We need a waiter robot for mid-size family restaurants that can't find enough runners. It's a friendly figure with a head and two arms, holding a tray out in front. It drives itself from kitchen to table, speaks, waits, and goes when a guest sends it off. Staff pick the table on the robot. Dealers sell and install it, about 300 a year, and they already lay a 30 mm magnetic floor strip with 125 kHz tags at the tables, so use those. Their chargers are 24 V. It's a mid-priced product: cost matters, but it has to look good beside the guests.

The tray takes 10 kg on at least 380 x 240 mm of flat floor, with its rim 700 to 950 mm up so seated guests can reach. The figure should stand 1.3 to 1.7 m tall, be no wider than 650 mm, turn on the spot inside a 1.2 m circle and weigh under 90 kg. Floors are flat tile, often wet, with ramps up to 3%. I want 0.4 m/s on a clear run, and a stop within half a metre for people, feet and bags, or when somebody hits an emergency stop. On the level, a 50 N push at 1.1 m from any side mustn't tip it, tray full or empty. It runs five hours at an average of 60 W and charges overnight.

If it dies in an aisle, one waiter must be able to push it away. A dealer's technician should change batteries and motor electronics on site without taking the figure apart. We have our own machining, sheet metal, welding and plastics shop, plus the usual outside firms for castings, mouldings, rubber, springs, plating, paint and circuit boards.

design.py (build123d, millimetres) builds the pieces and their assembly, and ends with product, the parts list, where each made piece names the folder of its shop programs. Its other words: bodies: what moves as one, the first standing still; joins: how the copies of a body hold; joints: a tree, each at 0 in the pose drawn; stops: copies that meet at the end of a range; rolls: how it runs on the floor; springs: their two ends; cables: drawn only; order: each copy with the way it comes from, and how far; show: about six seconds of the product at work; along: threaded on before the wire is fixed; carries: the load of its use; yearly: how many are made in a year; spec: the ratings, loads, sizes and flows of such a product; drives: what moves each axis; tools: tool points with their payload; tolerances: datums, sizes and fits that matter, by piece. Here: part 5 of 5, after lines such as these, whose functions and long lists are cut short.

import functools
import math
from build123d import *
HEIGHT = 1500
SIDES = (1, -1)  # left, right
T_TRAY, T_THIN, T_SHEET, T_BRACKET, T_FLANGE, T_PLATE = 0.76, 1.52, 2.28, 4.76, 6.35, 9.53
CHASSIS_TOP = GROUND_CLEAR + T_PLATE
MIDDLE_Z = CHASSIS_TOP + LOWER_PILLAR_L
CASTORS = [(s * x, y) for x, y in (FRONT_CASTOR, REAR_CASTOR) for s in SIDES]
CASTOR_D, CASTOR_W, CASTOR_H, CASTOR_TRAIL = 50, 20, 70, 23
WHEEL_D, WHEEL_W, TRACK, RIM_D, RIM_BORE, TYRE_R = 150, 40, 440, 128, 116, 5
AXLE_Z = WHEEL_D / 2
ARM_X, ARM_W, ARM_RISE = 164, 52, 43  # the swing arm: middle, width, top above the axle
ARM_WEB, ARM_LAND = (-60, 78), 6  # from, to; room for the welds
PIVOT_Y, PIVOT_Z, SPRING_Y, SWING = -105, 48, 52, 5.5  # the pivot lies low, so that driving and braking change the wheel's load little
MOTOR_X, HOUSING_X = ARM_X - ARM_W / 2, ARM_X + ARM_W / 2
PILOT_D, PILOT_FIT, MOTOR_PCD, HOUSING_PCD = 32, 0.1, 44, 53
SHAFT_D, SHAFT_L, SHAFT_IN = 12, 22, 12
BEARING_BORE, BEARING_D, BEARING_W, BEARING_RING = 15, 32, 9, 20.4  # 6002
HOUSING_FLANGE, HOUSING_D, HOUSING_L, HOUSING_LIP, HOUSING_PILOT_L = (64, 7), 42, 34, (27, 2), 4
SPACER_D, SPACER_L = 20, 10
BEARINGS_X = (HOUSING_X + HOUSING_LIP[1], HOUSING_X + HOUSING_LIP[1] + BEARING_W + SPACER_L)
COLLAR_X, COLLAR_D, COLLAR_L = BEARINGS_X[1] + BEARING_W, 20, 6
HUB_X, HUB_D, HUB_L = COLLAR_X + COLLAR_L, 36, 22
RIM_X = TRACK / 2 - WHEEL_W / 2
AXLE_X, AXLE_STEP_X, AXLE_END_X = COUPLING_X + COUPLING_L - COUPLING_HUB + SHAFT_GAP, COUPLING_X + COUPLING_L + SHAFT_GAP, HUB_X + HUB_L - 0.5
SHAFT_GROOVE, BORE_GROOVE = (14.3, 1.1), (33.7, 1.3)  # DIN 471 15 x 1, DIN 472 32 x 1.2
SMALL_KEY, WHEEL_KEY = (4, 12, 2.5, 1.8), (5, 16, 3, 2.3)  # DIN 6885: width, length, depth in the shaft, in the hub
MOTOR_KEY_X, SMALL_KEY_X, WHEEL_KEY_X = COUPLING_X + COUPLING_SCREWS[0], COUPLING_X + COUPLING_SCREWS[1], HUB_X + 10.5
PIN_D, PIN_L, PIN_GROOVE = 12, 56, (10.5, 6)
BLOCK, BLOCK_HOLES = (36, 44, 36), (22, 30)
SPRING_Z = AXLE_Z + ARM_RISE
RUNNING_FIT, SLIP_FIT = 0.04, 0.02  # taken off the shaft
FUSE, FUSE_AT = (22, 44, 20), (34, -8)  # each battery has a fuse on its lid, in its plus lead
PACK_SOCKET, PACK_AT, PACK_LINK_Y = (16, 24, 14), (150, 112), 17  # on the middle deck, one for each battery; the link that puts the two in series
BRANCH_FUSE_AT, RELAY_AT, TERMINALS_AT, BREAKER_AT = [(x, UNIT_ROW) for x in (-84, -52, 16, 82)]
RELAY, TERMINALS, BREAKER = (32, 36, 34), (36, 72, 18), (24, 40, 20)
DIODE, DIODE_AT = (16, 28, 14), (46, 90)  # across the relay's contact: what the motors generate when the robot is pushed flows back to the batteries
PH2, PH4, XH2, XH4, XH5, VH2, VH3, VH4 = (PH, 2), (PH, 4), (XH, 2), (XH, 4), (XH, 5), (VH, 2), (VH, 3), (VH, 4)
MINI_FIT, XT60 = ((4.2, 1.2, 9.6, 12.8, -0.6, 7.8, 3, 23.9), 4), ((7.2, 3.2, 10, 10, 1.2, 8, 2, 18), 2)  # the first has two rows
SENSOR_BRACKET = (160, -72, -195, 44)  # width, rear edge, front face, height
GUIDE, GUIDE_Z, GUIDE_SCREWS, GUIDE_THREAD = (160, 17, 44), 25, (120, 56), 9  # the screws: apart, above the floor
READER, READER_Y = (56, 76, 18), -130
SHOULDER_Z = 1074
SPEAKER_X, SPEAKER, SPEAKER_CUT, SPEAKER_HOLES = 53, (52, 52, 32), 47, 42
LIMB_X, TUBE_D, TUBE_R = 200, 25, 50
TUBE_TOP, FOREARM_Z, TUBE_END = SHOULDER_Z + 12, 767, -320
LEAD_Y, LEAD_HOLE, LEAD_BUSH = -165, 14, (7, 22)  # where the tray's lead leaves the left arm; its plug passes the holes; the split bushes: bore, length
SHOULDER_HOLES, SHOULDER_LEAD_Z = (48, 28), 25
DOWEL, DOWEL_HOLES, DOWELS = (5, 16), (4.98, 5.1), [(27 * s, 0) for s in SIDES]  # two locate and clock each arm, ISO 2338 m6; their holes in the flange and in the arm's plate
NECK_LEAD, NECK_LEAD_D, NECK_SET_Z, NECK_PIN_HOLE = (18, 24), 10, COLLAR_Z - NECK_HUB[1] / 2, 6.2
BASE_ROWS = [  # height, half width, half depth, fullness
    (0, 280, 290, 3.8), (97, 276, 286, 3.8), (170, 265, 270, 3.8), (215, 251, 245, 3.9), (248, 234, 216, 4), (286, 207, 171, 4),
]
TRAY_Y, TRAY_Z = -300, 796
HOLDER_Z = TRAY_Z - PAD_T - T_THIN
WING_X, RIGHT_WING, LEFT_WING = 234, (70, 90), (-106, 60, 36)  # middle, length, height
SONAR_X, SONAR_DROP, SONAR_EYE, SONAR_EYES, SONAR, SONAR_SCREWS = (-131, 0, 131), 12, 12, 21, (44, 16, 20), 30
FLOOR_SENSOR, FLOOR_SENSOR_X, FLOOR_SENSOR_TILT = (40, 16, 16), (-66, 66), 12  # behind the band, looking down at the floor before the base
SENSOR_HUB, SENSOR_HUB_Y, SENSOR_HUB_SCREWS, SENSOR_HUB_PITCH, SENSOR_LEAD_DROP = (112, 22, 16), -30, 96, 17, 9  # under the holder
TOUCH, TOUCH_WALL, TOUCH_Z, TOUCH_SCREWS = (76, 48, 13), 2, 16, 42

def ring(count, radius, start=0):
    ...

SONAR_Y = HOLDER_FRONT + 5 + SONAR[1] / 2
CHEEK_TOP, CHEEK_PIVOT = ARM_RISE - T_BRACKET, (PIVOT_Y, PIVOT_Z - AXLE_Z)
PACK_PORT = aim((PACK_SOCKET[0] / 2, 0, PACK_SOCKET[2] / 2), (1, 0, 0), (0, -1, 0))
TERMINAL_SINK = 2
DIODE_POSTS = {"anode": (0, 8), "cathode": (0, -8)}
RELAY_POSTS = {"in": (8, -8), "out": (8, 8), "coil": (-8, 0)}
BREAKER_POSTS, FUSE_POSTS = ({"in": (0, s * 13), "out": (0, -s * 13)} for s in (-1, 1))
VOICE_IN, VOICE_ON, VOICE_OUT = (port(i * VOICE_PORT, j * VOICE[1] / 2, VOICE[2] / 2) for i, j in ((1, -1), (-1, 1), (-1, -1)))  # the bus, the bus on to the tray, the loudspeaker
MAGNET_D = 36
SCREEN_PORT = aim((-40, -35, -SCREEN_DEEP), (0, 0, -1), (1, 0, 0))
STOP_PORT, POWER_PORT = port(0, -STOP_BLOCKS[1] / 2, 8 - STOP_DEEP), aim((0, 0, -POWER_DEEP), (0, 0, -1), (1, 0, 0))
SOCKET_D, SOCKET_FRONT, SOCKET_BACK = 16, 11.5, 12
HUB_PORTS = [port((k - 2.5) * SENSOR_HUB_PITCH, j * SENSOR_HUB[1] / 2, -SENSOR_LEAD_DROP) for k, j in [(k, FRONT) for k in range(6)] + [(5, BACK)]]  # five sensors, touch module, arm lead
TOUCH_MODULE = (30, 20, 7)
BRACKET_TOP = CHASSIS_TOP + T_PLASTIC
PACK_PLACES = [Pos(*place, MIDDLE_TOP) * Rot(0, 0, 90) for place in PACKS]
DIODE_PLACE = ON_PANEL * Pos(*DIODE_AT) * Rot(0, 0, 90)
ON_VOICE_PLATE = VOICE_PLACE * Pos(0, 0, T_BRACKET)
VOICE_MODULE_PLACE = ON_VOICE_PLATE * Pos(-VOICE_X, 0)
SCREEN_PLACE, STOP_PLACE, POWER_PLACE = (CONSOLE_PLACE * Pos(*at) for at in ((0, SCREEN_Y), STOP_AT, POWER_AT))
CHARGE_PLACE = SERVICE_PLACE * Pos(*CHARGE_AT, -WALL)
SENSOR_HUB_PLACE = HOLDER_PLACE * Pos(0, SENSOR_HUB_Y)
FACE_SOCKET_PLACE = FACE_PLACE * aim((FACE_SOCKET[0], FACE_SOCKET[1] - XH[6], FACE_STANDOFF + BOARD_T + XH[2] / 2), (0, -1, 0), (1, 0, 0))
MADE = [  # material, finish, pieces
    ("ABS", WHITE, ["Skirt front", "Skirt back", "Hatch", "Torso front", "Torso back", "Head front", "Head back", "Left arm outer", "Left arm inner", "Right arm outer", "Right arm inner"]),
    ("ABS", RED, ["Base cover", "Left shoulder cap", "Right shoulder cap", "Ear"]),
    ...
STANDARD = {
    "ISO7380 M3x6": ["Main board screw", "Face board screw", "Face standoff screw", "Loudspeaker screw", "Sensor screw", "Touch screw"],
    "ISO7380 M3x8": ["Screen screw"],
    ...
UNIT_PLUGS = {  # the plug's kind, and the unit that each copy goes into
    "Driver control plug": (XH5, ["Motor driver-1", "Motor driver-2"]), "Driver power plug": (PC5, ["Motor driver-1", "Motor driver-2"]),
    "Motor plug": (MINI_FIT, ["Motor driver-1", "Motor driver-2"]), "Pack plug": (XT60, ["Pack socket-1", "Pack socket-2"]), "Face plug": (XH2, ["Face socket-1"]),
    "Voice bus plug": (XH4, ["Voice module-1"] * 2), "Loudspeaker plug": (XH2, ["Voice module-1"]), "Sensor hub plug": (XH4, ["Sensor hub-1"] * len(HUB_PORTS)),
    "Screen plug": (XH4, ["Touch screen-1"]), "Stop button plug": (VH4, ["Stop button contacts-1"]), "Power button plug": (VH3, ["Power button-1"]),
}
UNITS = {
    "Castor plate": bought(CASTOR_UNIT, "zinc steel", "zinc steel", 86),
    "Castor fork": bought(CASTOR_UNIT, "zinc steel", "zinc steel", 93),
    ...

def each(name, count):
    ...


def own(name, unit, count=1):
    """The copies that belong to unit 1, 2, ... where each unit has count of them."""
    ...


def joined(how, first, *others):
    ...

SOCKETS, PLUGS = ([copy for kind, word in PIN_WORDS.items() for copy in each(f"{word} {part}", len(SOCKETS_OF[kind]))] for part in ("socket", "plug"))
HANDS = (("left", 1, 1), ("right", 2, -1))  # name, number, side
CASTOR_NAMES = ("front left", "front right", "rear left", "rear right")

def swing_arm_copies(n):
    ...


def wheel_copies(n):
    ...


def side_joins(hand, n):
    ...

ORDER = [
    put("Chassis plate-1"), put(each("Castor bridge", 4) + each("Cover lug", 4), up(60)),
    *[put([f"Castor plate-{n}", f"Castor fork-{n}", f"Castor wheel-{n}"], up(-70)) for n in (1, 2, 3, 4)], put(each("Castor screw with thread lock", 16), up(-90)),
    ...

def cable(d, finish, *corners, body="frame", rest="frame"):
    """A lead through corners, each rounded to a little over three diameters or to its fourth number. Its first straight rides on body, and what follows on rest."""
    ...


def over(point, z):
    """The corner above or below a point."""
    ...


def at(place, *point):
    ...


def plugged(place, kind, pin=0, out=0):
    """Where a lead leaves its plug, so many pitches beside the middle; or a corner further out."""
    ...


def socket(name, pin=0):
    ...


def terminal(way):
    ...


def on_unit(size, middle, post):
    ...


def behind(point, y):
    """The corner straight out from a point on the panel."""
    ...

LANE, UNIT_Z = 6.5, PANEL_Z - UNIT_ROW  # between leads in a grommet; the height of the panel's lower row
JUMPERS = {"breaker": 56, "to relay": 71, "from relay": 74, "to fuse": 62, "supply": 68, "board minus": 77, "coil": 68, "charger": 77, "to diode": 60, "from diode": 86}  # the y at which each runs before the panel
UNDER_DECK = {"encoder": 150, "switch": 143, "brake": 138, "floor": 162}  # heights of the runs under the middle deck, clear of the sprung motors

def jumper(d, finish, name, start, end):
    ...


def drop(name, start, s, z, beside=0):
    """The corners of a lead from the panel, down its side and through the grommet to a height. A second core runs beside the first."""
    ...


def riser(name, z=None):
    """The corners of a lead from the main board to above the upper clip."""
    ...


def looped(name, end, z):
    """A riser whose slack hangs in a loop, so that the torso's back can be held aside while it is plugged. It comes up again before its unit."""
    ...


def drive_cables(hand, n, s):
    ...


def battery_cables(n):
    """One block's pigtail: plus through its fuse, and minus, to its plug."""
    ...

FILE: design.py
def supply_cables():
    charger, charge_turn = socket("charger"), at(CHARGE_PLACE, 0, 0, -40)
    anode, cathode = (at(DIODE_PLACE, *post, DIODE[2] - TERMINAL_SINK) for post in DIODE_POSTS.values())

    def pack_tag(n, pin, out=0):
        """Where a lead leaves the back of a battery's socket, or a corner further out."""
        return at(PACK_PLACES[n - 1] * PACK_PORT, pin * XT60[0][0], 0, -PACK_SOCKET[0] - out)

    def from_socket(finish, name, start, n, pin):
        end = pack_tag(n, pin)
        return cable(3.5, finish, *drop(name, start, SIDES[n - 1], end.Z + 2), pack_tag(n, pin, 20), end)
    link = pack_tag(1, 0.5), pack_tag(2, -0.5)  # the front block's minus, the rear block's plus
    return [
        *battery_cables(1), *battery_cables(2), cable(3.5, "blue", link[0], *[(end.X, PACK_LINK_Y, end.Z) for end in link], link[1]),
        from_socket("red", "pack plus", on_unit(BREAKER, BREAKER_AT, BREAKER_POSTS["in"]), 1, -0.5), from_socket("black", "pack minus", terminal("pack minus"), 2, 0.5),
        jumper(3.5, "red", "breaker", on_unit(BREAKER, BREAKER_AT, BREAKER_POSTS["out"]), terminal("from breaker")),
        jumper(3.5, "red", "to relay", terminal("to relay"), on_unit(RELAY, RELAY_AT, RELAY_POSTS["in"])),
        jumper(3.5, "red", "from relay", on_unit(RELAY, RELAY_AT, RELAY_POSTS["out"]), terminal("from relay")),
        jumper(3.5, "red", "to diode", terminal("to diode"), anode), jumper(3.5, "red", "from diode", cathode, terminal("from diode")),
        jumper(3, "red", "to fuse", terminal("to fuse"), on_unit(FUSE, BRANCH_FUSE_AT, FUSE_POSTS["in"])),
        jumper(2.4, "red", "supply", on_unit(FUSE, BRANCH_FUSE_AT, FUSE_POSTS["out"]), socket("supply", -0.5)),
        jumper(2.4, "black", "board minus", terminal("board minus"), socket("supply", 0.5)),
        jumper(3, "grey", "coil", socket("relay"), on_unit(RELAY, RELAY_AT, RELAY_POSTS["coil"])),
        cable(5, "black", charger, behind(charger, JUMPERS["charger"]), (charger.X, JUMPERS["charger"], UNIT_Z + 25), (charge_turn.X, charge_turn.Y - 25, UNIT_Z - 40), charge_turn,
              at(CHARGE_PLACE, 0, 0, -SOCKET_BACK)),
    ]


def body_cables():
    guide, reader = (-5, SENSOR_BRACKET[2] - GUIDE[1] / 2, GUIDE_Z + GUIDE[2]), (5, READER_Y, BRACKET_TOP + READER[2])
    voice_in, voice_out = plugged(VOICE_MODULE_PLACE * VOICE_IN, XH4), plugged(VOICE_MODULE_PLACE * VOICE_OUT, XH2)
    speaker, face = at(ON_VOICE_PLATE, -SPEAKER_X, -MAGNET_D / 2, -24), plugged(FACE_SOCKET_PLACE, XH2)
    screen, stop, power = plugged(SCREEN_PLACE * SCREEN_PORT, XH4), plugged(STOP_PLACE * STOP_PORT, VH4), plugged(POWER_PLACE * POWER_PORT, VH3)
    voice_run, low = riser("voice"), UNDER_DECK["floor"]

    def to_floor(name, s, end):
        run = drop(name, socket(name), s, low)
        return cable(4, "grey", *run, (run[-1][0], 12, low), (end[0], 12, low), over(end, low), end)
    return [
        to_floor("reader", 1, reader), to_floor("guide", -1, guide),
        cable(4, "grey", *voice_run, (voice_run[-1][0], voice_in.Y - 6, voice_run[-1][2]), over(voice_in, voice_run[-1][2]), voice_in),
        cable(3, "black", voice_out, over(voice_out, 864), (speaker.X, voice_out.Y - 4, 864), over(speaker, 864), speaker),
        cable(4, "grey", *looped("screen", screen, screen.Z), screen),
        cable(4, "yellow", *looped("stop", stop, stop.Z - 45), over(stop, stop.Z - 18), stop),
        cable(5, "black", *looped("power", power, power.Z), power),
        cable(4, "grey", *riser("face", 980), (29, -52, 1030), (29, -52, 1095), over(NECK_LEAD, 1160), over(NECK_LEAD, 1270), (40, -45, 1300), over(face, 1325), face),
    ]


def tray_cables():
    voice, ports = plugged(VOICE_MODULE_PLACE * VOICE_ON, XH4), [SENSOR_HUB_PLACE * place for place in HUB_PORTS]
    lead_z, sensor_z, touch_z = SHOULDER_Z + SHOULDER_LEAD_Z, HOLDER_Z - SENSOR_LEAD_DROP, HOLDER_Z - 4.5
    sensor_y, touch_x, touch_y, arm_turn = TRAY_Y + SONAR_Y + SONAR[1] / 2, WING_X + 7, TRAY_Y + LEFT_WING[0], plugged(ports[6], XH4, out=60)
    runs = ((32, 16), (12, 32), (12, 32), (12, 32), (32, 20))  # straight out of the sensor, straight into the plug
    return [
        cable(4, "grey", voice, over(voice, 975), (100, voice.Y, 975), (100, voice.Y, lead_z), (135, 0, lead_z), (LIMB_X, 0, lead_z), (LIMB_X, 0, FOREARM_Z, TUBE_R),
              (LIMB_X, LEAD_Y, FOREARM_Z), (arm_turn.X, LEAD_Y, FOREARM_Z), arm_turn, plugged(ports[6], XH4)),
        *[cable(3.5, "grey", (x, sensor_y, sensor_z), (x, sensor_y + first, sensor_z), plugged(place, XH4, out=last), plugged(place, XH4))
          for x, place, (first, last) in zip(sorted(SONAR_X + FLOOR_SENSOR_X), ports, runs)],
        cable(2.5, "grey", (touch_x, touch_y, HOLDER_Z + TOUCH_Z - TOUCH_MODULE[1] / 2), (touch_x, touch_y, touch_z), (touch_x, sensor_y - 10, touch_z), (158, sensor_y - 10, touch_z),
              (158, sensor_y + 44, touch_z), plugged(ports[5], XH4, out=10), plugged(ports[5], XH4)),
    ]


def cables():
    return supply_cables() + [lead for hand in HANDS for lead in drive_cables(*hand)] + body_cables() + tray_cables()


# ---------------------------------------------------------------- limits

STACK_FACE, STACK_SPACER, KEY_FLANK, DOWEL_ZONE = 0.03, 0.02, 0.02, 0.06  # two faces and a spacer take 0.08 of a circlip's 0.1; bearings and rings only come under size


def limits(datums, *features):
    return {"general": "ISO 2768-mK", "datums": [list(point) for point in datums], "features": list(features)}


def fit(point, size, **words):
    return {"at": [round(v, 3) for v in point], "size": size, **words}


def level(point, within):
    return {"at": [round(v, 3) for v in point], "place": within}


def flanks(key, y, z):
    return [level((s * key[0] / 2, y, z), KEY_FLANK) for s in SIDES]


def spacer_limits(d, bore, slip_fit):
    land = (d + bore) / 4
    return limits([(land, 0, 0)], level((land, 0, SPACER_L), STACK_SPACER), slip_fit)


def axle_limits():
    """Each slip seat is drawn with its clearance, and lies about that size."""
    small, seat, hub, groove = (SHAFT_D - SLIP_FIT) / 2, BEARING_BORE / 2, (BEARING_BORE - SLIP_FIT) / 2, SHAFT_GROOVE[0] / 2
    small_key, wheel_key, inner, outer, collar = (x - AXLE_X for x in (SMALL_KEY_X, WHEEL_KEY_X, *BEARINGS_X, COLLAR_X))
    return limits(
        [((seat + COLLAR_D / 2) / 2, 0, collar), (seat, 0, outer)],
        fit((seat, 0, outer), [0, 0.012], ra=0.8),  # the band of k6
        fit((small, 0, small_key), "js7"), fit((hub, 0, wheel_key), "js7"),
        fit((groove, 0, inner - SHAFT_GROOVE[1] / 2), "h11"), level(((groove + seat) / 2, 0, inner - SHAFT_GROOVE[1]), 2 * STACK_FACE),
        *flanks(SMALL_KEY, SHAFT_D / 2 - SMALL_KEY[2] + 1, small_key), *flanks(WHEEL_KEY, seat - WHEEL_KEY[2] + 1, wheel_key))


def housing_limits():
    pilot, bore, groove, ring_at = (PILOT_D - PILOT_FIT) / 2, BEARING_D / 2, BORE_GROOVE[0] / 2, COLLAR_X - HOUSING_X
    return limits(
        [(*ring(1, HOUSING_PCD / 2, 45)[0], 0), (pilot, 0, -HOUSING_PILOT_L / 2)],
        fit((bore, 0, HOUSING_L / 2), "H7", position=0.05, ra=0.8), fit((pilot, 0, -HOUSING_PILOT_L / 2), "js8"), fit((groove, 0, ring_at + BORE_GROOVE[1] / 2), "H12"),
        level(((bore + HOUSING_LIP[0] / 2) / 2, 0, HOUSING_LIP[1]), STACK_FACE), level(((bore + groove) / 2, 0, ring_at + BORE_GROOVE[1]), STACK_FACE))


HUB_FLOOR = HUB_X - RIM_X
TOLERANCES = {
    "Axle": axle_limits(),
    "Bearing housing": housing_limits(),
    "Bearing spacer": spacer_limits(SPACER_D, BEARING_BORE, fit((0, 0, SPACER_L / 2), "H10")),
    "Outer spacer": spacer_limits(BEARING_D, HOUSING_LIP[0], fit(((BEARING_D - PILOT_FIT) / 2, 0, SPACER_L / 2), "h9")),
    "Wheel hub": limits([(COLLAR_D / 2, 0, HUB_FLOOR), (BEARING_BORE / 2, 0, HUB_FLOOR + HUB_L / 2)],
                        fit((BEARING_BORE / 2, 0, HUB_FLOOR + HUB_L / 2), "H7"), *flanks(WHEEL_KEY, BEARING_BORE / 2 + 1, HUB_FLOOR + HUB_L / 2)),
    "Swing arm cheek": limits([(ARM_WEB[0], 0, 0), (0, 0, T_BRACKET / 2)], fit((0, 0, T_BRACKET / 2), "H11"), fit((*CHEEK_PIVOT, T_BRACKET / 2), "H7")),
    "Pivot pin": limits([(PIN_D / 4, 0, 0)], fit(((PIN_D - RUNNING_FIT) / 2, 0, PIN_L / 4), "js7", ra=0.4)),
    "Pivot block": limits([(0, 0, 0)], fit((BLOCK[0] / 4, 0, PIVOT_Z - CHASSIS_TOP), "H7")),
    "Shoulder flange": limits([(0, -SHOULDER_LEAD_Z, T_PLATE), *[(*p, T_PLATE / 2) for p in DOWELS]], *[fit((*p, T_PLATE / 2), "H7", position=DOWEL_ZONE) for p in DOWELS]),
    "Shoulder plate": limits([(0, -SHOULDER_LEAD_Z, -T_PLATE / 2), *[(*p, 0) for p in DOWELS]], *[fit((*p, 0), "H11", position=DOWEL_ZONE) for p in DOWELS]),
}

SERVE, LEAVE = 900, 600

product = {
    "name": "Restaurant waiter delivery robot",
    "yearly": 300,
    "pieces": {
        **{name: {"folder": name.lower().replace(" ", "_"), "material": material, "finish": finish} for material, finish, names in MADE for name in names},
        **{name: {"bought": size} for size, names in STANDARD.items() for name in names},
        **UNITS,
    },
    "bodies": {
        "frame": ["Chassis plate-1"],
        **{f"{hand} swing arm": swing_arm_copies(n) for hand, n, _ in HANDS},
        **{f"{hand} wheel": wheel_copies(n) for hand, n, _ in HANDS},
        **{f"{name} castor {part}": [f"Castor {part}-{k + 1}"] for k, name in enumerate(CASTOR_NAMES) for part in ("fork", "wheel")},
    },

    "joins": [
        *joined("weld", "Chassis plate-1", each("Castor bridge", 4), each("Cover lug", 4)),  # MIG fillets, as are the mast's and the shoulders'
        *joined("weld", "Middle deck-1", each("Driver plate", 2)), *joined("weld", "Mast-1", "Mast foot-1", "Mast head-1"),
        *joined("weld", "Shoulder bar-1", "Saddle-1", "Neck post-1", each("Shoulder flange", 2)),
        *joined("weld", "Tray-1", each("Tray peg", 4)),  # stud welds
        *[join for hand, n, _ in HANDS for join in side_joins(hand, n)],
        *joined("snap", "Middle deck-1", each("Middle deck grommet", 4)), *joined("snap", "Top deck-1", each("Top deck grommet", 4)), *joined("snap", "Tray holder-1", each("Peg grommet", 4)),
        *joined("crimp", "Mast-1", each("Rivet nut", 6)),
        *joined("press", "Arm tube-1", "Lead bush-1", "Tube end bush-1"), *joined("press", "Shoulder plate-1", "Lead bush-2"),
        *joined("solder", "Main board-1", SOCKETS), *joined("solder", "Face board-1", "Face socket-1"),
        # Plugs are pushed in by hand and held by their socket's detent
        *[[plug, header, "press"] for plug, header in zip(PLUGS, SOCKETS)],
        *[[f"{name}-{n}", host, "press"] for name, (_, hosts) in UNIT_PLUGS.items() for n, host in enumerate(hosts, 1)],
        *joined("tie", "Battery strap-1", each("Battery", 2)),  # drawn tight by its buckle
        *[join for n in (1, 2) for join in joined("press", f"Battery-{n}", own("Terminal boot", n, 2))],
        *joined("glue", "Skirt back-1", "Skirt front-1", "Hem ring-1", "Waist ring-1", each("Hatch strip", 2)), *joined("glue", "Skirt front-1", "Hem ring-1", "Waist ring-1"),
        *joined("glue", "Torso front-1", "Neck ring-1"), *[[f"Fuse holder-{n}", f"Battery-{n}", "glue"] for n in (1, 2)],
        # All brass inserts are knurled and melted in
        *joined("press", "Waist ring-1", each("Waist insert", 4)), *joined("press", "Hatch strip-1", each("Hatch insert", 4)[::2]),
        *joined("press", "Hatch strip-2", each("Hatch insert", 4)[1::2]), *joined("press", "Touch housing-1", each("Touch insert", 2)), *joined("press", "Neck ring-1", each("Neck insert", 2)),
        *joined("glue", "Head front-1", "Visor-1"), *joined("glue", "Touch housing-1", "Touch module-1", "Touch pad-1"),
        *joined("glue", "Tray holder-1", each("Tray buffer", 4)), *[["Tray-1", buffer, "rests"] for buffer in each("Tray buffer", 4)],
        ["Teapot-1", "Tray-1", "rests"], ["Touch screen glass-1", "Touch screen-1", "glue"],
    ],
    "joints": [
        *[{"name": f"{hand} suspension", "type": "hinge", "on": "frame", "moves": f"{hand} swing arm", "at": [s * ARM_X, PIVOT_Y, PIVOT_Z], "axis": [1, 0, 0], "range": [-SWING, SWING]}
          for hand, _, s in HANDS],
        *[{"name": f"{hand} wheel", "type": "hinge", "on": f"{hand} swing arm", "moves": f"{hand} wheel", "at": [s * TRACK / 2, 0, AXLE_Z], "axis": [1, 0, 0]} for hand, _, s in HANDS],
        *[{"name": f"{name} swivel", "type": "hinge", "on": "frame", "moves": f"{name} castor fork", "at": [x, y, CASTOR_H], "axis": [0, 0, 1]} for name, (x, y) in zip(CASTOR_NAMES, CASTORS)],
        *[{"name": f"{name} castor wheel", "type": "hinge", "on": f"{name} castor fork", "moves": f"{name} castor wheel", "at": [x, y + CASTOR_TRAIL, CASTOR_D / 2], "axis": [1, 0, 0]}
          for name, (x, y) in zip(CASTOR_NAMES, CASTORS)],
    ],
    "stops": [{"joint": f"{hand} suspension", "at": angle, "between": [f"Swing arm web-{n}", f"{buffer} buffer-{n}"]} for hand, n, _ in HANDS for angle, buffer in ((SWING, "Bump"), (-SWING, "Droop"))],
    "springs": [{"copy": f"Wheel spring-{n}", "from": [f"{hand} swing arm", [s * ARM_X, SPRING_Y, SPRING_Z]], "to": ["frame", [s * ARM_X, SPRING_Y, MIDDLE_Z]]} for hand, n, s in HANDS],
    "rolls": {"along": [0, -1, 0], "wheels": [[f"{hand} wheel", f"Tyre-{n}"] for hand, n, _ in HANDS] + [[f"{name} castor wheel", f"Castor wheel-{k + 1}"] for k, name in enumerate(CASTOR_NAMES)]},
    "drives": [{"joint": f"{hand} wheel", "by": [f"Gearhead-{n}", f"Output shaft-{n}"], "rated": 7, "peak": 14, "speed": 360, "brake": True} for hand, n, _ in HANDS],
    "tools": [{"on": "Tray-1", "at": [0, TRAY_Y, TRAY_Z + T_TRAY], "payload_kg": 10}],
    "carries": [{"on": ["Tray-1"], "newtons": 100}],
    # Rails
    #   battery 24 V, 22 Ah: two blocks, each with its own 20 A fuse and 30 A plug, whose sockets are linked in series; 15 A breaker, reset by hand; terminal block; 2.5 mm2.
    #   drive 24 V, 14 A peak: from the block's battery group through the drive relay to its drive group, then plus and minus of 2.5 mm2 and a 32 A plug to each 8 A driver.
    #     The return diode leads from the drive group back to the battery group. Pushed faster than 0.7 m/s, the motors charge the batteries through it and brake, and the rail stays under 30 V.
    #   branch 24 V: from the battery group through the 5 A fuse to the main board's supply socket, which the charge socket's 3 A joins on the board; 0.75 mm2 in 10 A plugs, 8.5 A on the charger's lead.
    #   logic 24 V, 1.5 A: from the branch through the power button, whose third core is its lamp's return, then the board's 2 A fuse.
    #   stop 24 V, 0.6 A: from the logic through the stop button's first contact; it feeds the relay's coil and both brakes.
    #   12 V, 1 A and 5 V, 0.3 A: two converters on the main board.
    # Loads
    #   each motor, 3.3 A rated and 7 A peak: its driver, by an eight-core lead for phases and Hall sensors; the driver takes speed, direction and enable from the main board,
    #     speeds up at 0.25 m/s2, slows at 0.5 and cuts out when the wheel stalls
    #   each brake, 0.25 A, and the relay's coil, 0.08 A: MOSFETs on the main board, two cores each; a brake's plus core runs through the release switch at its lever. Pulled and turned,
    #     the two handles on the skirt's back hold the brakes off with no power and open these switches. The board looks at each coil before a start, and in 5 ms gaps of its current
    #     while it drives: 3.1 V with the handle in, none with it out, and then it doesn't drive
    #   stop button's second contact: an input of its own, in the same four-core lead. If either contact opens or the two disagree, the controller drops relay and enables until it is
    #     started again from the screen; before each start it checks that both drivers report no supply, which finds a welded relay
    #   each encoder, 5 V: a four-core lead; track A goes to a counter of the controller, track B gives the direction
    #   guide sensor, card reader and voice module: 12 V and RS-485, a four-core lead each; the voice module drives the loudspeaker
    #   ultrasonic sensors, floor sensors and touch module: 12 V and RS-485, from the voice module through the left arm to the sensor hub, and a lead each from there
    #   touch screen: 12 V and a serial line, four cores; face board: switched 12 V, two cores
    #   charge socket's third contact, which the charger's plug bridges to plus: the main board's charger input, which blocks driving
    "cables": cables(),
    "order": ORDER,
    "show": [
        {"light": True, "seconds": 0.3},
        {"move": {"roll": SERVE}, "seconds": 2.9},
        {"light": True, "seconds": 1},
        {"move": {"roll": SERVE + LEAVE}, "seconds": 2},
    ],
    "tolerances": TOLERANCES,
    "spec": {"grams": 80000, "size": [2 * BASE_ROWS[0][1], None, HEIGHT], "volts": 24, "watts": 60, "run_hours": 5},
}
